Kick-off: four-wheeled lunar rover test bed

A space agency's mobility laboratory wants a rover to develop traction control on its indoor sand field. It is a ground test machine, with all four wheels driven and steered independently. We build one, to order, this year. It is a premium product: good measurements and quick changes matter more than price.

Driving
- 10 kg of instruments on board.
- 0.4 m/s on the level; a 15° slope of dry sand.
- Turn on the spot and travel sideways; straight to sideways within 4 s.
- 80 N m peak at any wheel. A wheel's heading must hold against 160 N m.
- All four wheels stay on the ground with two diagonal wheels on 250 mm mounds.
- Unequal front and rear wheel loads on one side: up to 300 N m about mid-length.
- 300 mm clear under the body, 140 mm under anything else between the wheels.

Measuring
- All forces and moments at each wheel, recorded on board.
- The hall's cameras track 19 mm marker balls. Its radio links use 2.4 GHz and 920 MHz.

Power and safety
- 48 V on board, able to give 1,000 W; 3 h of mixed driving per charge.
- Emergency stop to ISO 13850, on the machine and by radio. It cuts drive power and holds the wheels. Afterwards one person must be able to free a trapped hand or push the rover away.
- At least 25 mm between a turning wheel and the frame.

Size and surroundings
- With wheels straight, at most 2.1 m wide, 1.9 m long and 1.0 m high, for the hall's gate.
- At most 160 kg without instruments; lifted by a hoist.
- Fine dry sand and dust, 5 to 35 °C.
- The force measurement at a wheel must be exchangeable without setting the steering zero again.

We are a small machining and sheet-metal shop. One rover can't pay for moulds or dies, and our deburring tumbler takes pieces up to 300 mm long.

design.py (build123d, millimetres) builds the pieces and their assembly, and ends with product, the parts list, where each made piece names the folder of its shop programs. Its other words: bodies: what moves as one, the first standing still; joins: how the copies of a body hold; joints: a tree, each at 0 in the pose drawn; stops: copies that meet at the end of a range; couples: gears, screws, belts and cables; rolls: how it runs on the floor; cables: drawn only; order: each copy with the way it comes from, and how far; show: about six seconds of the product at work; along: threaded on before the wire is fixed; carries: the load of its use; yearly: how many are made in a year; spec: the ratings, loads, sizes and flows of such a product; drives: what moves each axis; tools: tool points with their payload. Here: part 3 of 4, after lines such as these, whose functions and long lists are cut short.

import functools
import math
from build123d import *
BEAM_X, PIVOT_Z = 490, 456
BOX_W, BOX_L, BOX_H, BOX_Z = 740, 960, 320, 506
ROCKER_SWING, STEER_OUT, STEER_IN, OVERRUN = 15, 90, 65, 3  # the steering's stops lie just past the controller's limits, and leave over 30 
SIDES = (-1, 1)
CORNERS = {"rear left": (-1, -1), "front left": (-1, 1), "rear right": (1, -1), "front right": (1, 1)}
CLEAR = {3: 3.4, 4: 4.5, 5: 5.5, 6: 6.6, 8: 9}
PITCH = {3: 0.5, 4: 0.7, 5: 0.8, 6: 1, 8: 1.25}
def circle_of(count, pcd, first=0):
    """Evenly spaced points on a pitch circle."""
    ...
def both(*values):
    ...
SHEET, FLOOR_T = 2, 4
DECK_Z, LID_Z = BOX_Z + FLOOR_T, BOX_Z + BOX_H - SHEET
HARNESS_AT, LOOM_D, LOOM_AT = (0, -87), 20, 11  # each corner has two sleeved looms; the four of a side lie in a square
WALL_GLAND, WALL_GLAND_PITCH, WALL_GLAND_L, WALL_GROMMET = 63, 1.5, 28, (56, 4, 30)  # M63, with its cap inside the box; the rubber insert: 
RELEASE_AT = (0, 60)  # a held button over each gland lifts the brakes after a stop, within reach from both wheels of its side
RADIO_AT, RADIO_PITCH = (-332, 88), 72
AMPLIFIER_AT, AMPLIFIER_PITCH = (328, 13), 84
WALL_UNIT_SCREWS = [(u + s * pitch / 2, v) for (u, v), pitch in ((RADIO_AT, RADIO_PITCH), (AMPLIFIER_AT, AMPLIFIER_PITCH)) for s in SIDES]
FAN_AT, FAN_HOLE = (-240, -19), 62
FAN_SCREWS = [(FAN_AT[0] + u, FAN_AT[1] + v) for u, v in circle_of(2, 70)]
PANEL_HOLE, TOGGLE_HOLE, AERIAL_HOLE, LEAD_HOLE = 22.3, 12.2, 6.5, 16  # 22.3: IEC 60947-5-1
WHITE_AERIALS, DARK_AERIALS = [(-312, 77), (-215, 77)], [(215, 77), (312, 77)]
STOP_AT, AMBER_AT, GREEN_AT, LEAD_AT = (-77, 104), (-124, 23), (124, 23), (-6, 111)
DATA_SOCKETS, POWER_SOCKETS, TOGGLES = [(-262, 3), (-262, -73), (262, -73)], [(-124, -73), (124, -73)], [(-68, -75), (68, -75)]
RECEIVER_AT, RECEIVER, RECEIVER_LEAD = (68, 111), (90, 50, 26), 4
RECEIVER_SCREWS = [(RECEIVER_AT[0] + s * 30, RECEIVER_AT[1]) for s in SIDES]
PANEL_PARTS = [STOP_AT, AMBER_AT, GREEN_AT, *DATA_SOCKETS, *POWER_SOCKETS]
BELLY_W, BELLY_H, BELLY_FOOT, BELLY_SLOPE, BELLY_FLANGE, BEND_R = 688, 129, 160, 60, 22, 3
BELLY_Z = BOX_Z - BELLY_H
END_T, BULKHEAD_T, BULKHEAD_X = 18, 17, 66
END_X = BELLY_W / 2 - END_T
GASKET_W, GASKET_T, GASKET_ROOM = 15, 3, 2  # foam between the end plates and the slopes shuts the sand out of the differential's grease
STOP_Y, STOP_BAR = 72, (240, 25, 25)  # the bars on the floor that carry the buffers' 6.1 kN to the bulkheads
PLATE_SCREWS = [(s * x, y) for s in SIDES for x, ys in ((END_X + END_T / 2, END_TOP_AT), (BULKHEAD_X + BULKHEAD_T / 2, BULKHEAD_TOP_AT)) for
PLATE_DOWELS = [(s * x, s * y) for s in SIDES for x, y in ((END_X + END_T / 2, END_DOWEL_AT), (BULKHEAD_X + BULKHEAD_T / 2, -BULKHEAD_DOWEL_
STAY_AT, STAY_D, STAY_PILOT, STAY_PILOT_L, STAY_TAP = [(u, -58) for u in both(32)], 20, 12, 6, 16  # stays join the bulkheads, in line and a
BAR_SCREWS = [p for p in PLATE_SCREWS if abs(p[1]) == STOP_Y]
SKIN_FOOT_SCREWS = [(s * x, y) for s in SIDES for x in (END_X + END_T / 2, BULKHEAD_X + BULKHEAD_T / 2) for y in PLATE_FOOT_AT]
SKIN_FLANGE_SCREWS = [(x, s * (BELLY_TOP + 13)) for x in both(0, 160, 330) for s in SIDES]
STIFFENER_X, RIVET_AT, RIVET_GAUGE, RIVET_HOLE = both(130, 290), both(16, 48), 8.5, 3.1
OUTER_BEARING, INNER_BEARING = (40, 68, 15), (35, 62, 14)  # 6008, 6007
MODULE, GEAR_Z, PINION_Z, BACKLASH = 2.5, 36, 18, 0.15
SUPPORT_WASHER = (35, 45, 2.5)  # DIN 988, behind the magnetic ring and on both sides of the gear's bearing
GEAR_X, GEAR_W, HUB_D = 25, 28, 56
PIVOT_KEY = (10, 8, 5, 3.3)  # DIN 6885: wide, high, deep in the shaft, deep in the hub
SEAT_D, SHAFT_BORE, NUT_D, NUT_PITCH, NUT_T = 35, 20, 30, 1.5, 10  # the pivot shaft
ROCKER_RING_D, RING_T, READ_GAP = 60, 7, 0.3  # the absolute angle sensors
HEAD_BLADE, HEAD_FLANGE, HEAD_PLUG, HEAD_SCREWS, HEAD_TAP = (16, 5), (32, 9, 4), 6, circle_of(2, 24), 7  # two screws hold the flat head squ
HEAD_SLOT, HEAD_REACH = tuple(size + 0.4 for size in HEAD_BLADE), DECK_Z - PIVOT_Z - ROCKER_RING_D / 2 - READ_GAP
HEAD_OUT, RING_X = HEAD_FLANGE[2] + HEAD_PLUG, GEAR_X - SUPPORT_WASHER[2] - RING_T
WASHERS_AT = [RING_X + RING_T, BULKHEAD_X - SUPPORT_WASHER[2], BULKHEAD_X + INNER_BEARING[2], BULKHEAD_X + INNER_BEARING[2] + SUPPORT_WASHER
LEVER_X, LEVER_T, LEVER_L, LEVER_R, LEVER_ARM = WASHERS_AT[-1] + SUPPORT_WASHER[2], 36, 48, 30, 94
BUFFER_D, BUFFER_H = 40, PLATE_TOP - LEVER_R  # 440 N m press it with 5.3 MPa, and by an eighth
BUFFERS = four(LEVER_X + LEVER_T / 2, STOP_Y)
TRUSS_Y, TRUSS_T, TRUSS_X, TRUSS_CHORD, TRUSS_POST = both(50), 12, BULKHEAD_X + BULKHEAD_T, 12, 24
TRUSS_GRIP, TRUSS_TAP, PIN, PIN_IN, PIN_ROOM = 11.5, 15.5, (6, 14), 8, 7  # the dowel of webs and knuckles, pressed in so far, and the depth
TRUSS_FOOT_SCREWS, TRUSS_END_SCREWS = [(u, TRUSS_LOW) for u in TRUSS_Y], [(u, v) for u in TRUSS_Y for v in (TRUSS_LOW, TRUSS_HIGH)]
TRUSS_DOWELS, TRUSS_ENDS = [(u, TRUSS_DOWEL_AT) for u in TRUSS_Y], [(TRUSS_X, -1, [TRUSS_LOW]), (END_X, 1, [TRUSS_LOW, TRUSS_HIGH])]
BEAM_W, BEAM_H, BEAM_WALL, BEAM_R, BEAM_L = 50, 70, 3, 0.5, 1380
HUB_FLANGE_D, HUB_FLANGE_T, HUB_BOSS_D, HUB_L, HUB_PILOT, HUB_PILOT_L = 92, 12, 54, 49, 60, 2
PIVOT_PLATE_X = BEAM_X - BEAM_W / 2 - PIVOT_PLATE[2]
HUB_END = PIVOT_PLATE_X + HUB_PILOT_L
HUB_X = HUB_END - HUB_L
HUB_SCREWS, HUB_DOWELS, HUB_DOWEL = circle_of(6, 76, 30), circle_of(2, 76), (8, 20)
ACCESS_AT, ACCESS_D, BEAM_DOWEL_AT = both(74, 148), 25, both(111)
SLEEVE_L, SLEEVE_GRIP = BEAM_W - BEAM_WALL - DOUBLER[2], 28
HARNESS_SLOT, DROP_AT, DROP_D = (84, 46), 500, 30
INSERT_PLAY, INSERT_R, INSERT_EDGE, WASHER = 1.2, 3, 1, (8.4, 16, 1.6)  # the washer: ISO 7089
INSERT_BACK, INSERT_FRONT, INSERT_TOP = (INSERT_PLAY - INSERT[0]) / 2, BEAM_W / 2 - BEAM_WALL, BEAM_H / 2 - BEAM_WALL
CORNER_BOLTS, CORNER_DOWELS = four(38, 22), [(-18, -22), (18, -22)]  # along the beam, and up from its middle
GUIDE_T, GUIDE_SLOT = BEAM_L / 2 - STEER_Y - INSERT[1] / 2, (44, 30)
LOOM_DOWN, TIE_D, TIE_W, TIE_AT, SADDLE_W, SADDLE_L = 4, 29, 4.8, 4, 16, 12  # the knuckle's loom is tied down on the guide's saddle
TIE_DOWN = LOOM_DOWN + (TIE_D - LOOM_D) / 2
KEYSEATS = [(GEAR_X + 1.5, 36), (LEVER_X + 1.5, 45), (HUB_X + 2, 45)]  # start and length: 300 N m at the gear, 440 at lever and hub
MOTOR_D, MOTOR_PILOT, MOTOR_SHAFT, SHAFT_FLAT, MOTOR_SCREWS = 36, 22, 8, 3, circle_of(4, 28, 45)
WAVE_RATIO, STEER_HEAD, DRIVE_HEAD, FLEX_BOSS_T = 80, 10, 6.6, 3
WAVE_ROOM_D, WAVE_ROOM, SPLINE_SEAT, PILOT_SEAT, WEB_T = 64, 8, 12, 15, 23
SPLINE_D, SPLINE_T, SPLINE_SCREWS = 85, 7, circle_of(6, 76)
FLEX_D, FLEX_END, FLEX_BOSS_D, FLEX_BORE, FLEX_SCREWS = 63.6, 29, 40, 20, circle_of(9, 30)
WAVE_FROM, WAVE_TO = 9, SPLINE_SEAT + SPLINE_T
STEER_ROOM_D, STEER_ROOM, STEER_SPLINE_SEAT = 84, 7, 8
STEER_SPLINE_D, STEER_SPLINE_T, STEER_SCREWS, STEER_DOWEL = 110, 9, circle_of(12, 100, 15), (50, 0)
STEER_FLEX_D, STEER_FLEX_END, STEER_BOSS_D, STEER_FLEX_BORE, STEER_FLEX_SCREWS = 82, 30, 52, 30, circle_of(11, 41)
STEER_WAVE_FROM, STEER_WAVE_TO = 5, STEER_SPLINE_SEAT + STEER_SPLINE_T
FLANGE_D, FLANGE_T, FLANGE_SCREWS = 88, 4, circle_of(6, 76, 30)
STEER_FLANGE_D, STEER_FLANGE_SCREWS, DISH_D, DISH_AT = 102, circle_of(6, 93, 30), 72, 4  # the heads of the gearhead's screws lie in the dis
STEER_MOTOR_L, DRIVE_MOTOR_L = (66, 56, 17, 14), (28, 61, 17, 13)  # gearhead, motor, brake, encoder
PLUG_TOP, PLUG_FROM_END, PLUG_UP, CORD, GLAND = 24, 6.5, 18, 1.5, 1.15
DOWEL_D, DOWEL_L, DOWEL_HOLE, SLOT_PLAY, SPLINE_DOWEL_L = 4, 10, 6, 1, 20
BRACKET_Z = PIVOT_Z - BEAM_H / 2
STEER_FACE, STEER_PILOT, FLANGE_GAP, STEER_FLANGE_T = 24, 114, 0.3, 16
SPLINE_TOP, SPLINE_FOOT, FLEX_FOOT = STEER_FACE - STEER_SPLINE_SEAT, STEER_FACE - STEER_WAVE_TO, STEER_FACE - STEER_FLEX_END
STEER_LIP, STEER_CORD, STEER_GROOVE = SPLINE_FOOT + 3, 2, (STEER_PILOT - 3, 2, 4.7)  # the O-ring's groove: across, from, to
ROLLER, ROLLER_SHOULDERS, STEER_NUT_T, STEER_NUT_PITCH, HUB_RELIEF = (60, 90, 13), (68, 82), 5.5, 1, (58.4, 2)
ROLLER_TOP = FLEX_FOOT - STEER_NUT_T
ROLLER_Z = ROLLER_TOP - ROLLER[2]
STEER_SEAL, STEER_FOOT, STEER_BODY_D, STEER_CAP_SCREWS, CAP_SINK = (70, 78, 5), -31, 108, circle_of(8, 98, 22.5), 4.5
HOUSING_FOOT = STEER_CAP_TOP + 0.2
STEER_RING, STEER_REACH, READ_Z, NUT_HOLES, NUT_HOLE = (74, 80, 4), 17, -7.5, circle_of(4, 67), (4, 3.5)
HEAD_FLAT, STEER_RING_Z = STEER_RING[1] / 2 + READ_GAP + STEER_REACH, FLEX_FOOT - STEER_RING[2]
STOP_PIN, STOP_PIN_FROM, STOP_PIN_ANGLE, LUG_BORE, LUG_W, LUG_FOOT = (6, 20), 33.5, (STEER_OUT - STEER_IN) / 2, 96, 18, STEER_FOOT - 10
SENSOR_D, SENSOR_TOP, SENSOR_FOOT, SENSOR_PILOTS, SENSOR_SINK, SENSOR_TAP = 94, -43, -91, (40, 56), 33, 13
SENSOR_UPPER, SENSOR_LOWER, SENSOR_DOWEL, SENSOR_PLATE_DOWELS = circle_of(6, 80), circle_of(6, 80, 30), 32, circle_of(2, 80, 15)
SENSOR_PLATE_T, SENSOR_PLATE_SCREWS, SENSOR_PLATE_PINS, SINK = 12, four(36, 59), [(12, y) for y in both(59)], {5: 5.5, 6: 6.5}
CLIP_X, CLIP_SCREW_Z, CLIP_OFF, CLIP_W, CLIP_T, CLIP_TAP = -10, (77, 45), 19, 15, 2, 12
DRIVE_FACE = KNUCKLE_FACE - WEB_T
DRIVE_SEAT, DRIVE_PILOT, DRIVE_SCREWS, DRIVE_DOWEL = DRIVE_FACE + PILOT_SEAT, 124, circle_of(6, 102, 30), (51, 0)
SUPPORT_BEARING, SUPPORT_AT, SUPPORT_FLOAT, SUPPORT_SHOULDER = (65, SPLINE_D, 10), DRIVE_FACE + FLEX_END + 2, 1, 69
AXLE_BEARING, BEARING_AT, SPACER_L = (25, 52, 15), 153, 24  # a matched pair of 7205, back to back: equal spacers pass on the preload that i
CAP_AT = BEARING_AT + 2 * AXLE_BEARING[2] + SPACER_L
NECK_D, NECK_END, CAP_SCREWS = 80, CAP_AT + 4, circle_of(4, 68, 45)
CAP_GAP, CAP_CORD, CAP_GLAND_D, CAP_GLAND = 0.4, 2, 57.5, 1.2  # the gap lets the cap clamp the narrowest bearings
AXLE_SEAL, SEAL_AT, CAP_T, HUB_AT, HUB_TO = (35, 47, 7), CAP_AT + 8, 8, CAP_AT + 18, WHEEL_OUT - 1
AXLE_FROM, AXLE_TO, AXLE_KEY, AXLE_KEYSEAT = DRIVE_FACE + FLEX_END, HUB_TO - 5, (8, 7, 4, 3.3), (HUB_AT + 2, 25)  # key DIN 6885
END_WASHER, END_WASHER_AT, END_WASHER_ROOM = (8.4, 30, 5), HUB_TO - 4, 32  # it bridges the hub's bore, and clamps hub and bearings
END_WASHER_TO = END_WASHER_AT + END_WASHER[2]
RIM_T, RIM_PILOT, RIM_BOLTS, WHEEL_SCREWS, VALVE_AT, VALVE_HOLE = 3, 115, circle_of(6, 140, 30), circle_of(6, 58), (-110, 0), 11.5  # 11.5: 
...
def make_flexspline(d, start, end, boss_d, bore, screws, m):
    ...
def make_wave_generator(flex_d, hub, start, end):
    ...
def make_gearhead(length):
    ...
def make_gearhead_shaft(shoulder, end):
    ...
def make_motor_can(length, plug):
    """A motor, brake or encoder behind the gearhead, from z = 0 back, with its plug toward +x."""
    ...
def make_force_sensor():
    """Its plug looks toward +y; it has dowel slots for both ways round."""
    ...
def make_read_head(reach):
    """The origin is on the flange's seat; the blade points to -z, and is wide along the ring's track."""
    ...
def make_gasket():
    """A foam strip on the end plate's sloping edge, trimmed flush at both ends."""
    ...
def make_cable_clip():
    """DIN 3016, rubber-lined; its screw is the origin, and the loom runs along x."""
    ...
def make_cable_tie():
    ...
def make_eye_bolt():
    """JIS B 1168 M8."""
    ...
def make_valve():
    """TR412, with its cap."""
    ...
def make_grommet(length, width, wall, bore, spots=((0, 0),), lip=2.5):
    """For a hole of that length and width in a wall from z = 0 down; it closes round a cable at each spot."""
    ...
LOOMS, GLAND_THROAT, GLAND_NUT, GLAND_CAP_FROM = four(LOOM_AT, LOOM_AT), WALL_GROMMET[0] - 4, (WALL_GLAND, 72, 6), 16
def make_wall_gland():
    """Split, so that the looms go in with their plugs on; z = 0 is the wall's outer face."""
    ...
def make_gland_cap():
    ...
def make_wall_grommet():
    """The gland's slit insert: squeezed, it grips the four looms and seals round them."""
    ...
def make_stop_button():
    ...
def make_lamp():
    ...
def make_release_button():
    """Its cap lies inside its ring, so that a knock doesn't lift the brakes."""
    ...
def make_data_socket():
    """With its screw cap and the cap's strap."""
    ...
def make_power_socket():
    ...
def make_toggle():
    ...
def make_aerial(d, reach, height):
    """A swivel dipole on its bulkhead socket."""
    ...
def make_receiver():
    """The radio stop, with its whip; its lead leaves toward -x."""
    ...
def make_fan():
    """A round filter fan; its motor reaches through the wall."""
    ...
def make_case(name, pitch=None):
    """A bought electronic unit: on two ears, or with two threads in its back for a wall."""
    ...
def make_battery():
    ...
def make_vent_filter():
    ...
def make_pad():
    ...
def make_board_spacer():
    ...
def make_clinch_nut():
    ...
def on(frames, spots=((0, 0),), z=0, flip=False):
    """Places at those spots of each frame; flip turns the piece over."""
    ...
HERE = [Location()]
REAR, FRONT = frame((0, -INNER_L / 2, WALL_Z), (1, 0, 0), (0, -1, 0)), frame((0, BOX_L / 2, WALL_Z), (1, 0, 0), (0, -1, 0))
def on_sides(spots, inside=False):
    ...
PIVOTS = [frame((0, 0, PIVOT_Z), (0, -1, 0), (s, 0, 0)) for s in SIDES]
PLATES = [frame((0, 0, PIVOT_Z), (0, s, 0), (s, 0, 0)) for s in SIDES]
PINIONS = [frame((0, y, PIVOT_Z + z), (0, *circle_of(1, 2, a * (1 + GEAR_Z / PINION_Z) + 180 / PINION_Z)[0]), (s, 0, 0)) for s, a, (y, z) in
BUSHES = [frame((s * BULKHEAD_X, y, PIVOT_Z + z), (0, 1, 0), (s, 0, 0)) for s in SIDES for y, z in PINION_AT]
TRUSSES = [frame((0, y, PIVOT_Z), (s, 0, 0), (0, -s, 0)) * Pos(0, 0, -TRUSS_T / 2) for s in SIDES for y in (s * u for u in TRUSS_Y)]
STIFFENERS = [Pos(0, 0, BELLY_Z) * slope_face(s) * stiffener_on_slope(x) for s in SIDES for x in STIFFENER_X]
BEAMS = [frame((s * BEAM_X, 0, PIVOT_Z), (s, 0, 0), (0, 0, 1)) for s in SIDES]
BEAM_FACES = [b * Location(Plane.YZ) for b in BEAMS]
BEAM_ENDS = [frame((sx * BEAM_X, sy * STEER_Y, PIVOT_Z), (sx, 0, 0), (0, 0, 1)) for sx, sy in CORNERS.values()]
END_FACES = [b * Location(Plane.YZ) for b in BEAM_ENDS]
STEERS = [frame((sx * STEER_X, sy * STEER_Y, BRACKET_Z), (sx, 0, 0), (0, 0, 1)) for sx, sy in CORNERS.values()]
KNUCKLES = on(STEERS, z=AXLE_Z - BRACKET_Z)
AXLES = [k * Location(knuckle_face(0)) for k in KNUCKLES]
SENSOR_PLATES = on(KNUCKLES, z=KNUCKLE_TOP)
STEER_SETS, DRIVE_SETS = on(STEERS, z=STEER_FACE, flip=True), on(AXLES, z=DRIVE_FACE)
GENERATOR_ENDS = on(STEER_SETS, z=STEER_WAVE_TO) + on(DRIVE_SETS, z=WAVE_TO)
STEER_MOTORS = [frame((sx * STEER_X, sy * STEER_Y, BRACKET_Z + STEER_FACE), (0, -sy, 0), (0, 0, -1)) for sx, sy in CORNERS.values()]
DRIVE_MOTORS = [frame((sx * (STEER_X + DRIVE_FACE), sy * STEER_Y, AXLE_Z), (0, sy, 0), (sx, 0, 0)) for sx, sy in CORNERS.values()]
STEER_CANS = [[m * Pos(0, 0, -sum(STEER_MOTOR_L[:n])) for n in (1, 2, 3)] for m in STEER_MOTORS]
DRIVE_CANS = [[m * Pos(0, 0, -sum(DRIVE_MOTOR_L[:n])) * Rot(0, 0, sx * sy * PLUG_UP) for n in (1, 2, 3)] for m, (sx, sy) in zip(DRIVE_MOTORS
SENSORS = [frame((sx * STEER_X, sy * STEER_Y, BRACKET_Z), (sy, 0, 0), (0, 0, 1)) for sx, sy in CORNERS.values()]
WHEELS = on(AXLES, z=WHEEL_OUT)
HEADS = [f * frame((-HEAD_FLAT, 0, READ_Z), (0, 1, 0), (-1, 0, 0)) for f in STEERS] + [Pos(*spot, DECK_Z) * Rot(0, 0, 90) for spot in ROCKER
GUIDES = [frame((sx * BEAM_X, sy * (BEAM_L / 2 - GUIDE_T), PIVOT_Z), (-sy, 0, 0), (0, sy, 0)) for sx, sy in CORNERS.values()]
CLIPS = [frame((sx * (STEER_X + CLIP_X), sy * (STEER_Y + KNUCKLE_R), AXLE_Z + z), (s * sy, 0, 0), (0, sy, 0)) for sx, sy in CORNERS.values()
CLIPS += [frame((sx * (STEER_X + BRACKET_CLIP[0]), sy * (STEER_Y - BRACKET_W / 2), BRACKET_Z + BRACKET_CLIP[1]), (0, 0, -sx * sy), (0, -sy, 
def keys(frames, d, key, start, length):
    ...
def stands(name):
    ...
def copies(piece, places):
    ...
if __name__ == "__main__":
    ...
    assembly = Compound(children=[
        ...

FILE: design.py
        Pos(0, 0, BELLY_Z) * make_belly_skin(),  # Belly skin-1
        *copies(make_stiffener(), [f * Pos(-RIVET_GAUGE, 0) * Rot(90, 0, 0) for f in STIFFENERS]),  # Stiffener
        *copies(make_rivet(), on(STIFFENERS, [(0, v) for v in RIVET_AT], SHEET)),  # Rivet
        *copies(make_button_screw(10), on(HERE, SKIN_FOOT_SCREWS, BELLY_Z, True)),  # Skin screw
        *copies(make_button_screw(6), on(HERE, SKIN_FLANGE_SCREWS, BOX_Z - SHEET, True)),  # Flange screw
        *copies(make_end_plate(), on(PLATES, z=END_X)),  # End plate
        *copies(make_gasket(), [f * Pos(0, 0, END_X + END_T / 2) * Rot(0, turn, 0) for f in PLATES for turn in (0, 180)]),  # Belly gasket
        *copies(make_bulkhead(), [f * Pos(0, 0, BULKHEAD_X + BULKHEAD_T) * Rot(0, 180, 0) for f in PLATES]),  # Bulkhead
        *copies(make_belly_web(), TRUSSES),  # Belly web
        *copies(make_dowel(*PIN), [p * Pos(*spot, z) for p in PLATES for spot in TRUSS_DOWELS for z in (TRUSS_X + PIN_IN - PIN[1], END_X - PIN_IN)]),  # Web dowel
        *copies(make_cap_screw(6, 25), on(PLATES, TRUSS_END_SCREWS, END_X + TRUSS_GRIP) + on(PLATES, TRUSS_FOOT_SCREWS, TRUSS_X - TRUSS_GRIP, True)),  # Web screw
        *copies(make_stay(), on(PLATES[1:], STAY_AT)),  # Stay
        *copies(make_cap_screw(6, 25), on(PLATES, STAY_AT, BULKHEAD_X + BULKHEAD_T)),  # Stay screw
        *copies(make_dowel(6, 14), on(HERE, PLATE_DOWELS, DECK_Z, True)),  # Plate dowel
        *copies(make_cap_screw(6, 16), on(HERE, [p for p in PLATE_SCREWS if p not in BAR_SCREWS], DECK_Z)),  # Plate screw
        *copies(make_stop_bar(), on(HERE, [(0, y) for y in both(STOP_Y)], DECK_Z)),  # Stop bar
        *copies(make_cap_screw(6, 40), on(HERE, BAR_SCREWS, DECK_Z + STOP_BAR[2])),  # Stop bar screw
        *copies(make_bearing_ring(OUTER_BEARING, True), on(PIVOTS, z=BELLY_W / 2 - OUTER_BEARING[2])),  # Pivot bearing outer ring
        *copies(make_bearing_ring(OUTER_BEARING, False), on(PIVOTS, z=BELLY_W / 2 - OUTER_BEARING[2])),  # Pivot bearing inner ring
        *copies(make_bearing_ring(INNER_BEARING, True), on(PIVOTS, z=BULKHEAD_X)),  # Gear bearing outer ring
        *copies(make_bearing_ring(INNER_BEARING, False), on(PIVOTS, z=BULKHEAD_X)),  # Gear bearing inner ring
        *copies(make_pivot_shaft(), PIVOTS),  # Pivot shaft
        *copies(make_side_gear(), on(PIVOTS, z=GEAR_X)),  # Side gear
        *copies(make_pinion(), PINIONS),  # Pinion
        *copies(make_bush(), BUSHES),  # Pinion bush
        *copies(make_stop_lever(), on(PIVOTS, z=LEVER_X)),  # Stop lever
        *copies(sleeve(*SUPPORT_WASHER, 0.1), [p * Pos(0, 0, z) for p in PIVOTS for z in WASHERS_AT]),  # Support washer
        *copies(make_buffer(), on(HERE, BUFFERS, BOX_Z)),  # Buffer
        *copies(make_key(PIVOT_KEY, KEYSEATS[0][1]), keys(PIVOTS, SEAT_D, PIVOT_KEY, *KEYSEATS[0])),  # Gear key
        *copies(make_key(PIVOT_KEY, KEYSEATS[1][1]), keys(PIVOTS, SEAT_D, PIVOT_KEY, *KEYSEATS[1])),  # Lever key
        *copies(make_key(PIVOT_KEY, KEYSEATS[2][1]), keys(PIVOTS, SEAT_D, PIVOT_KEY, *KEYSEATS[2])),  # Hub key
        *copies(sleeve(SEAT_D, ROCKER_RING_D, RING_T, 0.3), on(PIVOTS, z=RING_X)),  # Rocker ring
        *copies(make_locknut(), on(PIVOTS, z=RING_X - NUT_T) + on(PIVOTS, z=HUB_END)),  # Locknut
        *copies(make_read_head(STEER_REACH), HEADS[:4]),  # Steering read head
        *copies(make_read_head(HEAD_REACH), HEADS[4:]),  # Read head
        *copies(make_cap_screw(3, 10), on(HEADS, HEAD_SCREWS, HEAD_FLANGE[2])),  # Read head screw
        *copies(make_rocker_hub(), on(PIVOTS, z=HUB_X)),  # Rocker hub
        *copies(make_pivot_plate(), on(PIVOTS, z=PIVOT_PLATE_X)),  # Pivot plate
        *copies(make_cap_screw(8, 25), on(PIVOTS, HUB_SCREWS, PIVOT_PLATE_X - HUB_FLANGE_T, True)),  # Hub screw
        *copies(make_dowel(*HUB_DOWEL), on(PIVOTS, HUB_DOWELS, PIVOT_PLATE_X - HUB_DOWEL[1] / 2)),  # Hub dowel
        *copies(make_beam(), BEAMS),  # Beam
        *copies(make_beam_doubler(), on(BEAM_FACES, z=BEAM_WALL - BEAM_W / 2)),  # Beam doubler
        *copies(make_beam_sleeve(), on(BEAM_FACES, [(u, 0) for u in ACCESS_AT], BEAM_W / 2 - SLEEVE_L)),  # Beam sleeve
        *copies(make_cap_screw(8, 50), on(BEAM_FACES, [(u, 0) for u in ACCESS_AT], BEAM_W / 2 - SLEEVE_L + SLEEVE_GRIP)),  # Beam screw
        *copies(make_dowel(6, 14), on(BEAM_FACES, [(u, 0) for u in BEAM_DOWEL_AT], -BEAM_W / 2 - 10) + on(END_FACES, CORNER_DOWELS, BEAM_W / 2 - 5)),  # Beam dowel
        *copies(make_beam_insert(), BEAM_ENDS),  # Beam insert
        *copies(make_cable_guide(), GUIDES),  # Cable guide
        *copies(make_cable_tie(), on(GUIDES, [(0, -TIE_DOWN)], GUIDE_T + TIE_AT)),  # Cable tie
        *copies(make_eye_bolt(), on(BEAM_ENDS, z=BEAM_H / 2)),  # Eye bolt
        *copies(sleeve(*WASHER, 0.1), on(END_FACES, CORNER_BOLTS, INSERT_BACK, True)),  # Corner washer
        *copies(make_cap_screw(8, 60), on(END_FACES, CORNER_BOLTS, INSERT_BACK - WASHER[2], True)),  # Corner bolt
        *copies(make_grommet(*HARNESS_SLOT, BEAM_WALL, LOOM_D, LOOMS), on(BEAM_FACES, z=BEAM_W / 2)),  # Beam grommet
        *copies(make_grommet(DROP_D, DROP_D, BEAM_WALL, LOOM_D), [Pos(sx * BEAM_X, sy * DROP_AT, BRACKET_Z) * Rot(180, 0, 0) for sx, sy in CORNERS.values()]),  # Drop grommet
        *copies(make_wall_gland(), on_sides([HARNESS_AT])),  # Wall gland
        *copies(sleeve(*GLAND_NUT), on_sides([HARNESS_AT], True)),  # Gland nut
        *copies(make_wall_grommet(), on_sides([HARNESS_AT])),  # Wall grommet
        *copies(make_gland_cap(), on_sides([HARNESS_AT])),  # Gland cap
        *copies(make_steering_bracket(), STEERS),  # Steering bracket
        *copies(make_steering_housing(), STEERS),  # Steering housing
        *copies(make_cap_screw(4, 25), on(STEERS, STEER_SCREWS, STEER_FACE)),  # Steering housing screw
        *copies(make_dowel(DOWEL_D, SPLINE_DOWEL_L), on(STEERS, [STEER_DOWEL], (SPLINE_FOOT + SPLINE_TOP - SPLINE_DOWEL_L) / 2)),  # Steering housing dowel
        *copies(make_o_ring(STEER_GROOVE[0], STEER_CORD), on(STEERS, z=sum(STEER_GROOVE[1:]) / 2)),  # Steering O-ring
        *copies(make_bearing_ring(ROLLER, True), on(STEERS, z=ROLLER_Z)),  # Roller bearing outer ring
        *copies(make_bearing_ring(ROLLER, False), on(STEERS, z=ROLLER_Z)),  # Roller bearing inner ring
        *copies(make_steering_cap(), STEERS),  # Steering cap
        *copies(make_cap_screw(4, 12), on(STEERS, STEER_CAP_SCREWS, STEER_FOOT + CAP_SINK, True)),  # Outer ring screw
        *copies(make_lip_seal(*STEER_SEAL), on(STEERS, z=STEER_FOOT + 1 + STEER_SEAL[2], flip=True)),  # Steering seal
        *copies(make_steering_hub(), STEERS),  # Steering hub
        *copies(make_dowel(*STOP_PIN), [f * Location(stop_pin_axis(sx * sy).offset(STOP_PIN_FROM)) for f, (sx, sy) in zip(STEERS, CORNERS.values())]),  # Stop pin
        *copies(make_steering_nut(), STEERS),  # Steering nut
        *copies(sleeve(*STEER_RING, 0.2), on(STEERS, z=STEER_RING_Z)),  # Steering ring
        *copies(make_force_sensor(), SENSORS),  # Force sensor
        *copies(make_cap_screw(5, 25), on(STEERS, SENSOR_UPPER, SENSOR_FOOT + SENSOR_SINK, True)),  # Steering hub screw
        *copies(make_sensor_plate(), SENSOR_PLATES),  # Sensor plate
        *copies(make_cap_screw(5, 16), on(SENSOR_PLATES, SENSOR_LOWER, SINK[5], True)),  # Sensor screw
        *copies(make_cap_screw(6, 20), on(SENSOR_PLATES, SENSOR_PLATE_SCREWS, SENSOR_PLATE_T - SINK[6])),  # Knuckle screw
        *copies(make_dowel(*PIN), on(SENSOR_PLATES, SENSOR_PLATE_PINS, -PIN_IN)),  # Knuckle dowel
        *copies(make_dowel(DOWEL_D, DOWEL_L), on(STEERS, [STEER_DOWEL], HOUSING_FOOT - DOWEL_L / 2) + on(STEERS, [(0, SENSOR_DOWEL)], SENSOR_TOP - DOWEL_L / 2)),  # Dowel
        *copies(make_dowel(DOWEL_D, DOWEL_L), on(STEERS, SENSOR_PLATE_DOWELS[:1], SENSOR_FOOT - DOWEL_L / 2) + on(AXLES, [DRIVE_DOWEL], DRIVE_SEAT - DOWEL_L / 2)),  # Dowel
        *copies(make_gearhead(STEER_MOTOR_L[0]), STEER_MOTORS),  # Steering gearhead
        *copies(make_motor_can(STEER_MOTOR_L[1], 8), [c[0] for c in STEER_CANS]),  # Steering motor
        *copies(make_motor_can(STEER_MOTOR_L[2], 5), [c[1] for c in STEER_CANS]),  # Steering brake
        *copies(make_motor_can(STEER_MOTOR_L[3], 7), [c[2] for c in STEER_CANS]),  # Steering encoder
        *copies(make_gearhead_shaft(STEER_WAVE_FROM, STEER_WAVE_TO), STEER_SETS),  # Steering output shaft
        *copies(make_cap_screw(3, 8), on(STEER_SETS, MOTOR_SCREWS, DISH_AT)),  # Steering motor screw
        *copies(make_steering_flange(), STEER_SETS),  # Steering flange
        *copies(make_cap_screw(4, 10), on(STEER_SETS, STEER_FLANGE_SCREWS, -FLANGE_T, True)),  # Steering flange screw

        *copies(make_circular_spline(STEER_SPLINE_D, STEER_FLEX_D, STEER_SPLINE_SEAT, STEER_SPLINE_T, [*STEER_SCREWS, STEER_DOWEL], CLEAR[4]), STEER_SETS),  # Steering circular spline
        *copies(make_flexspline(STEER_FLEX_D, STEER_SPLINE_SEAT, STEER_FLEX_END, STEER_BOSS_D, STEER_FLEX_BORE, STEER_FLEX_SCREWS, 6), STEER_SETS),  # Steering flexspline
        *copies(make_wave_generator(STEER_FLEX_D, STEER_WAVE_FROM, STEER_SPLINE_SEAT, STEER_WAVE_TO), STEER_SETS),  # Steering wave generator
        *copies(make_cap_screw(6, 16), on(STEER_SETS, STEER_FLEX_SCREWS, STEER_FLEX_END - FLEX_BOSS_T, True)),  # Steering flexspline screw
        *copies(make_gearhead(DRIVE_MOTOR_L[0]), DRIVE_MOTORS),  # Drive gearhead
        *copies(make_motor_can(DRIVE_MOTOR_L[1], 9), [c[0] for c in DRIVE_CANS]),  # Drive motor
        *copies(make_motor_can(DRIVE_MOTOR_L[2], 5), [c[1] for c in DRIVE_CANS]),  # Drive brake
        *copies(make_motor_can(DRIVE_MOTOR_L[3], 7), [c[2] for c in DRIVE_CANS]),  # Drive encoder
        *copies(make_gearhead_shaft(WAVE_FROM, WAVE_TO), DRIVE_SETS),  # Drive output shaft
        *copies(make_cap_screw(3, 12), on(DRIVE_SETS, MOTOR_SCREWS, WAVE_ROOM)),  # Motor screw
        *copies(make_motor_flange(), DRIVE_SETS),  # Motor flange
        *copies(make_cap_screw(4, 12), on(DRIVE_SETS, FLANGE_SCREWS, -FLANGE_T, True)),  # Motor flange screw
        *copies(make_circular_spline(SPLINE_D, FLEX_D, SPLINE_SEAT, SPLINE_T, SPLINE_SCREWS, 4), DRIVE_SETS),  # Circular spline
        *copies(make_flexspline(FLEX_D, SPLINE_SEAT, FLEX_END, FLEX_BOSS_D, FLEX_BORE, FLEX_SCREWS, 5), DRIVE_SETS),  # Flexspline
        *copies(make_wave_generator(FLEX_D, WAVE_FROM, SPLINE_SEAT, WAVE_TO), DRIVE_SETS),  # Wave generator
        *copies(sleeve(4.3, 12, 1, 0.1), GENERATOR_ENDS),  # Generator washer
        *copies(make_cap_screw(4, 8), on(GENERATOR_ENDS, z=1)),  # Wave generator screw
        *copies(make_cap_screw(4, 18), on(DRIVE_SETS, SPLINE_SCREWS, flip=True)),  # Spline screw
        *copies(make_cap_screw(5, 12), on(DRIVE_SETS, FLEX_SCREWS, FLEX_END - FLEX_BOSS_T, True)),  # Drive flexspline screw
        *copies(make_knuckle(), KNUCKLES),  # Knuckle
        *copies(make_cable_clip(), CLIPS),  # Cable clip
        *copies(make_cap_screw(5, 12), on(CLIPS, z=CLIP_T)),  # Clip screw
        *copies(make_drive_housing(), AXLES),  # Drive housing
        *copies(make_cap_screw(5, 25), on(AXLES, DRIVE_SCREWS, DRIVE_FACE, True)),  # Drive housing screw
        *copies(make_o_ring(DRIVE_PILOT - 4, CORD), on(AXLES, z=DRIVE_SEAT + GLAND / 2)),  # Drive O-ring
        *copies(make_bearing_ring(AXLE_BEARING, True), on(AXLES, z=BEARING_AT) + on(AXLES, z=CAP_AT - AXLE_BEARING[2])),  # Axle bearing outer ring
        *copies(make_bearing_ring(AXLE_BEARING, False), on(AXLES, z=BEARING_AT) + on(AXLES, z=CAP_AT - AXLE_BEARING[2])),  # Axle bearing inner ring
        *copies(make_bearing_ring(SUPPORT_BEARING, True), on(AXLES, z=SUPPORT_AT)),  # Support bearing outer ring
        *copies(make_bearing_ring(SUPPORT_BEARING, False), on(AXLES, z=SUPPORT_AT)),  # Support bearing inner ring
        *copies(make_inner_spacer(), on(AXLES, z=BEARING_AT + AXLE_BEARING[2])),  # Inner spacer
        *copies(make_outer_spacer(), on(AXLES, z=BEARING_AT + AXLE_BEARING[2])),  # Outer spacer
        *copies(make_seal_cap(), AXLES),  # Seal cap
        *copies(make_o_ring(AXLE_BEARING[1], CAP_CORD), on(AXLES, z=NECK_END + (CAP_GAP - CAP_GLAND) / 2)),  # Cap O-ring
        *copies(make_cap_screw(4, 12), on(AXLES, CAP_SCREWS, NECK_END + CAP_T - CAP_SINK)),  # Cap screw
        *copies(make_lip_seal(*AXLE_SEAL), on(AXLES, z=SEAL_AT)),  # Axle seal
        *copies(make_axle(), AXLES),  # Axle
        *copies(make_seal_sleeve(), on(AXLES, z=CAP_AT)),  # Seal sleeve
        *copies(make_key(AXLE_KEY, AXLE_KEYSEAT[1]), keys(AXLES, AXLE_BEARING[0], AXLE_KEY, *AXLE_KEYSEAT)),  # Axle key
        *copies(make_wheel_hub(), AXLES),  # Wheel hub
        *copies(sleeve(*END_WASHER, 0.2), on(AXLES, z=END_WASHER_AT)),  # Axle washer
        *copies(make_cap_screw(8, 20), on(AXLES, z=END_WASHER_TO)),  # Axle screw
        *copies(make_hub_disc(), AXLES),  # Hub disc
        *copies(make_cap_screw(6, 16), on(AXLES, WHEEL_SCREWS, DISC_TO - DISC_SINK)),  # Wheel screw
        *copies(make_rim(), WHEELS),  # Rim
        *copies(sleeve(*RIM_WASHER, 0.2), on(WHEELS, RIM_BOLTS, RIM_T)),  # Rim washer
        *copies(make_cap_screw(8, 20), on(WHEELS, RIM_BOLTS, RIM_T + RIM_WASHER[2])),  # Rim bolt
        *copies(make_valve(), on(WHEELS, [VALVE_AT], SHELF_Z)),  # Valve
        *copies(make_tyre(), WHEELS),  # Tyre
        Pos(0, 0, DECK_Z) * make_battery_tray(),  # Battery tray-1
        Pos(0, 0, DECK_Z + TRAY_UP) * make_battery(),  # Battery-1
        *copies(make_battery_strap(), on(HERE, [(x, 0) for x in STRAP_X], DECK_Z + TRAY_UP)),  # Battery strap
        *copies(make_pad(), on(HERE, [(x, y) for x in STRAP_X for y in PAD_Y], DECK_Z + TRAY_UP + STRAP_H)),  # Battery pad
        *copies(make_clinch_nut(), on(HERE, STRAP_SCREWS, DECK_Z + TRAY_UP - SHEET, True)),  # Clinch nut
        *copies(make_button_screw(8), on(HERE, STRAP_SCREWS, DECK_Z + TRAY_UP + SHEET)),  # Strap screw
        *copies(make_button_screw(6), on(HERE, TRAY_SCREWS, DECK_Z + SHEET) + on(HERE, CASE_SCREWS, DECK_Z + EAR_T)),  # Deck screw
        *copies(make_case("Servo drive"), stands("Servo drive")),  # Servo drive
        *copies(make_case("Controller"), stands("Controller")),  # Controller
        *copies(make_case("Computer"), stands("Computer")),  # Computer
        *copies(make_case("Inertial unit"), stands("Inertial unit")),  # Inertial unit
        *copies(make_case("Converter"), stands("Converter")),  # Converter
        *copies(make_case("Contactor"), stands("Contactor")),  # Contactor
        *copies(make_case("Safety relay"), stands("Safety relay")),  # Safety relay
        *copies(make_case("Main fuse"), stands("Main fuse")),  # Main fuse
        *copies(make_case("Shunt regulator"), stands("Shunt regulator")),  # Shunt regulator
        *copies(make_case("Radio", RADIO_PITCH), on_sides([RADIO_AT], True)),  # Radio
        *copies(make_case("Force amplifier", AMPLIFIER_PITCH), on_sides([AMPLIFIER_AT], True)),  # Force amplifier
        *copies(make_button_screw(8), on_sides(WALL_UNIT_SCREWS) + on([REAR], RECEIVER_SCREWS, flip=True)),  # Wall screw
        Pos(*POWER_BOARD_AT, DECK_Z + BOARD_UP) * make_power_board(),  # Power board-1
        Pos(*STOP_BOARD_AT, DECK_Z + BOARD_UP) * make_stop_board(),  # Stop board-1
        *copies(make_board_spacer(), on(HERE, BOARD_SCREWS, DECK_Z)),  # Board spacer
        *copies(make_cap_screw(3, 6), on(HERE, BOARD_SCREWS, DECK_Z + BOARD_UP + BOARD_T) + on([FRONT], FAN_SCREWS, SHEET)),  # Small screw
        Pos(0, VENT_Y, DECK_Z) * make_vent_filter(),  # Vent filter-1
        *copies(make_fan(), on([FRONT], [FAN_AT], flip=True)),  # Fan
        *copies(make_stop_button(), on([REAR], [STOP_AT], SHEET)),  # Stop button
        *copies(make_lamp(), on([REAR], [AMBER_AT], SHEET)),  # Amber lamp
        *copies(make_lamp(), on([REAR], [GREEN_AT], SHEET)),  # Green lamp
        *copies(make_release_button(), on_sides([RELEASE_AT])),  # Release button
        *copies(make_data_socket(), on([REAR], DATA_SOCKETS, SHEET)),  # Data socket
        *copies(make_power_socket(), on([REAR], POWER_SOCKETS, SHEET)),  # Power socket
        *copies(make_nut(22, 27, 5), on([REAR], PANEL_PARTS, flip=True) + on_sides([RELEASE_AT], True)),  # Panel nut
        *copies(make_toggle(), on([REAR], TOGGLES, SHEET)),  # Toggle switch
        *copies(make_nut(12, 15, 3), on([REAR], TOGGLES, flip=True)),  # Toggle nut
        *copies(make_aerial(10, 34, 134), on([REAR], WHITE_AERIALS, SHEET)),  # White aerial
        *copies(make_aerial(14, 44, 154), on([REAR], DARK_AERIALS, SHEET)),  # Dark aerial
        *copies(make_nut(6.35, 8, 2), on([REAR], WHITE_AERIALS + DARK_AERIALS, flip=True)),  # Aerial nut
        *copies(make_receiver(), on([REAR], [RECEIVER_AT], SHEET)),  # Stop receiver
        *copies(make_grommet(LEAD_HOLE, LEAD_HOLE, SHEET, RECEIVER_LEAD, lip=5), on([REAR], [LEAD_AT], SHEET)),  # Lead grommet
    ])


# ================================================================ product
def of(name, k=0, each=1, after=0):
    """The copies of a piece that belong to the k-th corner, side or reducer."""
    return [f"{name}-{after + k * each + i + 1}" for i in range(each)]


def one(name, k=0):
    return f"{name}-{k + 1}"


def made(material, finish, *names, **more):
    return {name: {"folder": name.lower().replace(" ", "_"), "material": material, "finish": finish, **more} for name in names}


def bought(what, finish, material, grams, **more):
    return {"bought": what, "finish": finish, "material": material, "grams": grams, **more}


def standard(what, finish="stainless steel"):
    return {"bought": what, "finish": finish}


def threads(d, spots, start, end, male=False, pitch=None):
    return [{"male": male, "d": d, "pitch": pitch or PITCH[d], "from": [x, y, start], "to": [x, y, end]} for x, y in spots]


def neck(d, pitch, length=14):
    return threads(d, AXIS, -length, -SHEET, True, pitch)


AXIS, STEEL, BLACK, BLACK_ANODISED = [(0, 0)], "steel", "blackened steel", "black anodised"
MOTOR_TAIL = "24 V 5 W spring brake 0.2 N m and 1024 line encoder"
STEER_GEARMOTOR = f"brushless servo motor {MOTOR_D} mm 48 V 60 W, 0.13 N m at 4400 rpm, with {STEER_HEAD}:1 gearhead, {MOTOR_TAIL}"
DRIVE_GEARMOTOR = f"brushless servo motor {MOTOR_D} mm 48 V 150 W, 0.135 N m at 10600 rpm, with {DRIVE_HEAD}:1 gearhead, {MOTOR_TAIL}"
WAVE_SET, STEER_WAVE_SET = (f"strain wave reducer set, flat cup, size {size}, {WAVE_RATIO}:1, with an Oldham coupling in its wave generator" for size in (25, 32))
GLAND_SET = f"split cable gland M{WALL_GLAND}x{WALL_GLAND_PITCH} IP66, with lock nut, clamping cap and an insert for four cables of {LOOM_D}"
WHEEL_SET = "one-piece aluminium wheel 10 x 4.5 for 3 bar, centre drilled to order, with tubeless tyre 155/65-10 and valve TR412 mounted"  # it runs at 0.5 bar on sand
ROLLER_NAME, SUPPORT_BEARING_NAME = "crossed roller bearing RB6013 60x90x13, preloaded", "ball bearing 61813-2Z 65x85x10, clearance C2"
AXLE_BEARING_NAME = "angular contact ball bearing 7205 25x52x15, of a matched DB pair with light preload"
PIVOT_BEARING_NAME, GEAR_BEARING_NAME = "ball bearing 6008-2RS 40x68x15", "ball bearing 6007-2RS 35x62x14"
PIECES = {
    **made("aluminium 5052-H32", "aluminium", "Floor", "Lid", "Side panel", "Front panel", "Rear panel", "Belly skin", "Battery tray", "Battery strap"),
    **made("aluminium 6063-T6", "aluminium", "Long rail", "Cross rail", "Post", "Batten", "Stiffener"),
    **made("aluminium 6063-T6", BLACK_ANODISED, "Beam"),
    **made("aluminium 6061-T6", BLACK_ANODISED, "Pivot plate", "Beam insert", "Beam sleeve"),
    **made("aluminium 6061-T6", "aluminium", "End plate", "Bulkhead", "Belly web", "Stay", "Stop bar", "Steering bracket", "Steering housing", "Steering cap", "Steering flange",
           "Sensor plate", "Motor flange", "Knuckle", "Drive housing", "Seal cap"),
    **made("aluminium 7075-T6", "aluminium", "Stop lever", "Rocker hub", "Beam doubler", "Wheel hub", "Hub disc"),
    **made("aluminium 7075-T6", "aluminium", "Steering hub", threads=threads(ROLLER[0], AXIS, FLEX_FOOT, ROLLER_TOP, True, STEER_NUT_PITCH)),
    **made("alloy steel 42CrMo4", BLACK, "Steering nut", threads=threads(ROLLER[0], AXIS, ROLLER_TOP, FLEX_FOOT, pitch=STEER_NUT_PITCH)),
    **made("alloy steel 42CrMo4", BLACK, "Pivot shaft", "Axle", "Inner spacer", "Outer spacer"),
    **made("stainless steel 420", "stainless steel", "Seal sleeve"),
    **made("case-hardening steel 16MnCr5", BLACK, "Side gear", "Pinion"),
    **made("PA12", "black plastic", "Cable guide"),
    **made("FR4", "green plastic", "Power board", "Stop board"),
    **{name: standard("ISO7380 M4x6") for name in ("Panel screw", "Lid screw", "Flange screw", "Deck screw")},
    **{name: standard("ISO7380 M4x8") for name in ("Floor screw", "Strap screw", "Wall screw")},
    "Skin screw": standard("ISO7380 M4x10"),
    **{name: standard(f"ISO4762 M{size}", BLACK) for name, size in {
        "Plate screw": "6x16", "Stop bar screw": "6x40", "Hub screw": "8x25", "Beam screw": "8x50", "Corner bolt": "8x60", "Motor screw": "3x12", "Steering motor screw": "3x8",
        "Wave generator screw": "4x8", "Drive housing screw": "5x25", "Cap screw": "4x12", "Wheel screw": "6x16", "Rim bolt": "8x20", "Stay screw": "6x25", "Web screw": "6x25",
        "Read head screw": "3x10", "Motor flange screw": "4x12", "Steering flange screw": "4x10", "Clip screw": "5x12"}.items()},
    # These pass the drives' torque on by friction, and are tightened with a torque wrench.
    **{name: standard(f"ISO4762 M{size} 12.9", BLACK) for name, size in {
        "Steering housing screw": "4x25", "Steering flexspline screw": "6x16", "Outer ring screw": "4x12", "Steering hub screw": "5x25", "Sensor screw": "5x16", "Knuckle screw": "6x20",
        "Spline screw": "4x18", "Drive flexspline screw": "5x12"}.items()},
    "Axle screw": standard("ISO4762 M8x20 A4-80"),
    "Small screw": standard("ISO4762 M3x6"),
    "Corner washer": standard("ISO7089 M8", BLACK),
    "Clinch nut": standard("CLINCH M4"),
    "Rivet": standard("RIVET 3x4", "aluminium"),
    **{name: standard(f"ISO2338 {DOWEL_D}x{DOWEL_L}") for name in ("Dowel", "Lid pin")},
    "Steering housing dowel": standard(f"ISO2338 {DOWEL_D}x{SPLINE_DOWEL_L}"),
    **{name: standard("ISO2338 6x14") for name in ("Beam dowel", "Plate dowel", "Web dowel", "Knuckle dowel")},
    "Hub dowel": standard("ISO2338 {}x{}".format(*HUB_DOWEL)),
    "Stop pin": bought("hardened dowel pin ISO 8734 {}x{}".format(*STOP_PIN), STEEL, STEEL, 4.4),
    "Steering O-ring": standard(f"ORING {STEER_GROOVE[0]}x{STEER_CORD}", "black rubber"),
    "Drive O-ring": standard(f"ORING {DRIVE_PILOT - 4}x{CORD}", "black rubber"),
    "Cap O-ring": standard(f"ORING {AXLE_BEARING[1]}x{CAP_CORD}", "black rubber"),
    "Rim washer": bought("hardened washer {}x{}x{}".format(*RIM_WASHER), BLACK, STEEL, 4),
    "Belly gasket": bought(f"self-adhesive closed-cell EPDM foam strip {GASKET_W}x{GASKET_T}", "black foam", "foam", 1),
    "Cable clip": bought(f"rubber-lined cable clip DIN 3016 {LOOM_D}x{CLIP_W}", "black rubber", STEEL, 12),
    "Cable tie": bought(f"cable tie {TIE_W} mm", "black plastic", "plastic", 1),
    "Generator washer": bought("large washer DIN 9021 4.3x12x1", STEEL, STEEL, 1),
    "Support washer": bought("support washer DIN 988 35x45x2.5", STEEL, STEEL, 12),
    "Battery pad": bought("self-adhesive EPDM foam pad 30x30x4", "black foam", "foam", 1),
    "Vent filter": bought("filter mat G4 {}x{}x{} with a self-adhesive rim".format(*VENT_FILTER), "black foam", "foam", 3),
    "Axle washer": bought("shaft end washer {}x{}x{}, C45".format(*END_WASHER), STEEL, STEEL, 25),
    "Gear key": bought("parallel key DIN 6885 A 10x8x36", STEEL, STEEL, 21),
    "Lever key": bought("parallel key DIN 6885 A 10x8x45", STEEL, STEEL, 27),
    "Hub key": bought("parallel key DIN 6885 A 10x8x45", STEEL, STEEL, 27),
    "Axle key": bought("parallel key DIN 6885 A 8x7x25", STEEL, STEEL, 10),
    "Locknut": bought("self-locking slotted nut M30x1.5, 45x10", STEEL, STEEL, 65, threads=threads(NUT_D, AXIS, 0, NUT_T, pitch=NUT_PITCH)),
    "Eye bolt": bought("eye bolt JIS B 1168 M8", "stainless steel", "stainless steel", 33, threads=threads(8, AXIS, 0, -15, True)),
    "Buffer": bought(f"polyurethane stop buffer {BUFFER_D}x{BUFFER_H}, 90 Shore A, 7 kN, with M8 stud", "black rubber", "polyurethane", 55, threads=threads(8, AXIS, 0, 14, True)),
    "Pinion bush": bought("sintered bronze flanged bush 16x22x20", "bronze", "bronze", 30),
    "Pivot bearing outer ring": bought(PIVOT_BEARING_NAME, STEEL, STEEL, 125),
    "Pivot bearing inner ring": bought(PIVOT_BEARING_NAME, STEEL, STEEL, 65),
    "Gear bearing outer ring": bought(GEAR_BEARING_NAME, STEEL, STEEL, 105),
    "Gear bearing inner ring": bought(GEAR_BEARING_NAME, STEEL, STEEL, 50),
    "Roller bearing outer ring": bought(ROLLER_NAME, STEEL, STEEL, 175),
    "Roller bearing inner ring": bought(ROLLER_NAME, STEEL, STEEL, 125),
    "Support bearing outer ring": bought(SUPPORT_BEARING_NAME, STEEL, STEEL, 80),
    "Support bearing inner ring": bought(SUPPORT_BEARING_NAME, STEEL, STEEL, 50),
    "Axle bearing outer ring": bought(AXLE_BEARING_NAME, STEEL, STEEL, 88),
    "Axle bearing inner ring": bought(AXLE_BEARING_NAME, STEEL, STEEL, 42),
    "Steering seal": bought("radial shaft seal 70x78x5 NBR", "black rubber", "rubber NBR", 8),
    "Axle seal": bought("radial shaft seal 35x47x7 NBR", "black rubber", "rubber NBR", 8),
    "Circular spline": bought(WAVE_SET, STEEL, STEEL, 125, threads=threads(4, SPLINE_SCREWS, SPLINE_SEAT, SPLINE_SEAT + SPLINE_T)),
    "Flexspline": bought(WAVE_SET, STEEL, STEEL, 35),
    "Wave generator": bought(WAVE_SET, STEEL, STEEL, 80),
    "Steering circular spline": bought(STEER_WAVE_SET, STEEL, STEEL, 280),
    "Steering flexspline": bought(STEER_WAVE_SET, STEEL, STEEL, 65),
    "Steering wave generator": bought(STEER_WAVE_SET, STEEL, STEEL, 165),
    "Steering gearhead": bought(STEER_GEARMOTOR, "stainless steel", STEEL, 300, threads=threads(3, MOTOR_SCREWS, 0, -6)),
    "Steering motor": bought(STEER_GEARMOTOR, "nickel", STEEL, 310),
    "Steering brake": bought(STEER_GEARMOTOR, "nickel", STEEL, 80),
    "Steering encoder": bought(STEER_GEARMOTOR, "#b5a35a paint", "aluminium", 25),
    "Steering output shaft": bought(STEER_GEARMOTOR, STEEL, STEEL, 17, threads=threads(4, AXIS, STEER_WAVE_TO - 0.3, STEER_WAVE_TO - 10)),
    "Drive gearhead": bought(DRIVE_GEARMOTOR, "stainless steel", STEEL, 150, threads=threads(3, MOTOR_SCREWS, 0, -6)),
    "Drive motor": bought(DRIVE_GEARMOTOR, "nickel", STEEL, 350),
    "Drive brake": bought(DRIVE_GEARMOTOR, "nickel", STEEL, 80),
    "Drive encoder": bought(DRIVE_GEARMOTOR, "nickel", "aluminium", 25),
    "Drive output shaft": bought(DRIVE_GEARMOTOR, STEEL, STEEL, 17, threads=threads(4, AXIS, WAVE_TO - 0.3, WAVE_FROM)),
    "Force sensor": bought(f"six-axis force sensor {SENSOR_D}x{SENSOR_TOP - SENSOR_FOOT}, 5 kN, 500 N m", "nickel", "stainless steel", 1000, threads=threads(5, SENSOR_LOWER, SENSOR_FOOT, SENSOR_FOOT + SENSOR_TAP)),
    "Steering ring": bought("absolute magnetic ring {}x{}x{}".format(*STEER_RING), BLACK, STEEL, 22),
    "Rocker ring": bought(f"absolute magnetic ring {SEAT_D}x{ROCKER_RING_D}x{RING_T}", BLACK, STEEL, 90),
    **{name: bought(f"flat absolute read head for magnetic rings, {reach:g} long, gap {READ_GAP}, with flange, 5 V, SSI", "black plastic", "plastic", 8)
       for name, reach in (("Read head", HEAD_REACH), ("Steering read head", STEER_REACH))},
    "Rim": bought(WHEEL_SET, "aluminium", "aluminium", 1400),
    "Tyre": bought(WHEEL_SET, "black rubber", "rubber NR", 3200),
    "Valve": bought(WHEEL_SET, "black rubber", "rubber EPDM", 8),
    "Marker": bought("motion capture marker 19 mm on a self-adhesive base", "#c8c8c8 plastic", "plastic", 4),
    "Marker base": bought("self-adhesive marker base 24 mm", "#9a9a9a plastic", "plastic", 2),
    "Beam grommet": bought(f"slit oval rubber grommet 84x46 for four cables of {LOOM_D}", "black rubber", "rubber EPDM", 20),
    "Drop grommet": bought(f"slit rubber grommet {DROP_D} for a cable of {LOOM_D}", "black rubber", "rubber EPDM", 5),
    "Wall gland": bought(GLAND_SET, "black plastic", "plastic", 32, threads=threads(WALL_GLAND, AXIS, -WALL_GLAND_L, 0, True, WALL_GLAND_PITCH)),
    "Gland nut": bought(GLAND_SET, "black plastic", "plastic", 7, threads=threads(WALL_GLAND, AXIS, 0, GLAND_NUT[2], pitch=WALL_GLAND_PITCH)),
    "Gland cap": bought(GLAND_SET, "black plastic", "plastic", 18, threads=threads(WALL_GLAND, AXIS, -GLAND_CAP_FROM, -WALL_GLAND_L - 1, pitch=WALL_GLAND_PITCH)),
    "Wall grommet": bought(GLAND_SET, "black rubber", "rubber EPDM", 36),
    "Lead grommet": bought(f"slit rubber grommet {LEAD_HOLE} for a cable of {RECEIVER_LEAD}", "black rubber", "rubber EPDM", 3),
    "Battery": bought("lithium battery pack 48 V 20 Ah 60 A with protection board, thermistor and fused charge and auxiliary ports", "#20304a plastic", "lithium cells", 6400),
    "Servo drive": bought("servo drive 48 V 5 A, 15 A peak, CANopen, brake output with a release input that works unpowered", "black paint", "aluminium", 210),
    "Controller": bought("real-time controller 24 V 15 W, CAN, SSI inputs, Ethernet", "#3c4654 paint", "aluminium", 1000),
    "Computer": bought("fanless logging computer 24 V 20 W", "dark grey paint", "aluminium", 800),
    "Inertial unit": bought("inertial measurement unit 5 V 1 W", "#d2691e paint", "aluminium", 55),
    "Converter": bought("DC-DC converter 48 V to 24 V 150 W, two fused inputs, remote on/off", "aluminium", "aluminium", 330),
    "Contactor": bought("DC contactor 48 V 80 A with precharge and mirror contact, coil 24 V 4 W", "black plastic", "plastic", 300),
    "Safety relay": bought("two-channel safety relay 24 V 2.5 W with monitored reset, feedback loop, three force-guided 6 A outputs and one that is normally closed", "#e0c020 plastic", "plastic", 210),
    "Main fuse": bought("MIDI fuse 58 V 40 A in holder", "#c0281e plastic", "plastic", 50),
    "Shunt regulator": bought("shunt regulator 56 V 30 A peak", "black paint", "aluminium", 200),
    "Radio": bought("radio modem 24 V 4 W, two antenna ports", "dark grey paint", "aluminium", 160, threads=threads(4, circle_of(2, RADIO_PITCH), 0, 8)),
    "Force amplifier": bought("two-channel force sensor amplifier 24 V 3 W", "aluminium", "aluminium", 180, threads=threads(4, circle_of(2, AMPLIFIER_PITCH), 0, 8)),
    "Board spacer": bought("hexagon spacer M3x10, female and 4 mm stud", "brass", "brass", 2, threads=threads(3, AXIS, 0, -FLOOR_T, True) + threads(3, AXIS, BOARD_UP, BOARD_UP - 7)),
    "Fan": bought("round filter fan 24 V 2 W", "black plastic", "plastic", 70, threads=threads(3, [(x - FAN_AT[0], 0) for x, _ in FAN_SCREWS], 0, 8)),
    "Stop button": bought("emergency stop button 22 mm, 24 V 3 A, two normally closed contacts", "#c8202c plastic", "plastic", 45, threads=neck(22, 1)),
    "Amber lamp": bought("pilot lamp 22 mm 24 V 0.5 W amber", "#ffa530 plastic", "plastic", 25, threads=neck(22, 1)),
    "Green lamp": bought("pilot lamp 22 mm 24 V 0.5 W green", "#8df0c0 plastic", "plastic", 25, threads=neck(22, 1)),
    "Release button": bought("flush push button 22 mm, 24 V 3 A, momentary, one normally open contact", "white plastic", "plastic", 30, threads=neck(22, 1)),
    "Data socket": bought("sealed panel data socket 22 mm with cap", "#0f5560 plastic", "plastic", 25, threads=neck(22, 1)),
    "Power socket": bought("sealed panel power socket 22 mm 60 V 10 A with cap", "black plastic", "plastic", 40, threads=neck(22, 1)),
    "Toggle switch": bought("two-pole toggle switch 12 mm 60 V 6 A, off - on - momentary", "chrome", "brass", 25, threads=neck(12, 1)),
    "White aerial": bought("swivel dipole antenna 2.4 GHz on SMA bulkhead socket", "white plastic", "plastic", 16, threads=neck(6.35, 0.7, 12)),
    "Dark aerial": bought("swivel dipole antenna 920 MHz on SMA bulkhead socket", "#14162a plastic", "plastic", 24, threads=neck(6.35, 0.7, 12)),
    "Panel nut": bought("panel nut M22x1", "black plastic", "plastic", 2, threads=threads(22, AXIS, 0, 5, pitch=1)),
    "Toggle nut": bought("panel nut M12x1", "brass", "brass", 2, threads=threads(12, AXIS, 0, 3, pitch=1)),
    "Aerial nut": bought("SMA nut 1/4-36", "brass", "brass", 0.4, threads=threads(6.35, AXIS, 0, 2, pitch=0.7)),
    "Stop receiver": bought("radio stop receiver 24 V 1 W, two force-guided relay outputs", "#d9d8b4 plastic", "plastic", 110, threads=threads(4, [(x - RECEIVER_AT[0], 0) for x, _ in RECEIVER_SCREWS], 0, 8)),
}

# ---------------------------------------------------------------- bodies, joints and drives
ROCKERS, PINION_BODIES = ("left rocker", "right rocker"), ("lower pinion", "upper pinion")
STEER_GEARS, DRIVE_GEARS = ("Steering gearhead", "Steering motor", "Steering brake", "Steering encoder"), ("Drive gearhead", "Drive motor", "Drive brake", "Drive encoder")
BODIES, JOINTS, STOPS, COUPLES, DRIVES, JOINS = {"box": ["Floor-1"]}, [], [], [], [], []


def pick(k, *names):
    return [one(name, k) for name in names]


def hinge(name, parent, child, at, axis, **more):
    JOINTS.append({"name": name, "type": "hinge", "on": parent, "moves": child, "at": list(at), "axis": list(axis), **more})


def join(how, base, copies_):
    JOINS.extend([copy, base, how] for copy in copies_)


def web_screws(j):
    """Those through the end plate, and those through the bulkhead."""
    return of("Web screw", j, len(TRUSS_END_SCREWS)), of("Web screw", j, len(TRUSS_FOOT_SCREWS), 2 * len(TRUSS_END_SCREWS))


for j, rocker in enumerate(ROCKERS):
    BODIES[rocker] = [*pick(j, "Pivot shaft", "Side gear", "Stop lever", "Gear key", "Lever key", "Hub key", "Rocker ring", "Locknut", "Rocker hub", "Pivot plate", "Beam", "Beam doubler", "Beam grommet",
                            "Pivot bearing inner ring", "Gear bearing inner ring"), one("Locknut", j + 2), *of("Support washer", j, len(WASHERS_AT)),
                      *of("Hub screw", j, 6), *of("Hub dowel", j, 2), *of("Beam sleeve", j, 4), *of("Beam screw", j, 4), *of("Beam dowel", j, 2)]
    BODIES[PINION_BODIES[j]] = [one("Pinion", j)]
    hinge(rocker, "box", rocker, (SIDES[j] * END_X, 0, PIVOT_Z), (1, 0, 0), range=[-ROCKER_SWING, ROCKER_SWING], holds_by="load")  # the ground under its wheels holds and swings it
    STOPS += [{"joint": rocker, "at": s * ROCKER_SWING, "between": [one("Stop lever", j), one("Buffer", 2 * j + (s > 0))]} for s in SIDES]
    hinge(PINION_BODIES[j], "box", PINION_BODIES[j], PINIONS[j].position, (1, 0, 0))
    join("press", one("End plate", j), pick(j, "Pivot bearing outer ring"))
    join("press", one("Bulkhead", j), [one("Gear bearing outer ring", j), *of("Pinion bush", j, 2)])
    join("press", one("End plate", j), of("Plate dowel", j, 2)[:1])
    join("press", one("Bulkhead", j), of("Plate dowel", j, 2)[1:])
    join("glue", one("End plate", j), of("Belly gasket", j, 2))
    join("press", one("Pivot shaft", j), pick(j, "Pivot bearing inner ring"))
    join("glue", one("Beam", j), pick(j, "Beam doubler") + of("Beam insert", j, 2))
    join("press", one("Pivot plate", j), of("Beam dowel", j, 2) + of("Hub dowel", j, 2))
    join("snap", one("Beam", j), [one("Beam grommet", j), *of("Drop grommet", j, 2)])
    for n in (2 * j, 2 * j + 1):
        join("press", one("Belly web", n), of("Web dowel", n, 2))
COUPLES += [{"follows": PINION_BODIES[0], "drive": ROCKERS[0], "ratio": -GEAR_Z / PINION_Z, "between": ["Pinion-1", "Side gear-1"]},
            {"follows": PINION_BODIES[1], "drive": PINION_BODIES[0], "ratio": -1, "between": ["Pinion-2", "Pinion-1"]},
            {"follows": ROCKERS[1], "drive": PINION_BODIES[1], "ratio": -PINION_Z / GEAR_Z, "between": ["Side gear-2", "Pinion-2"]}]
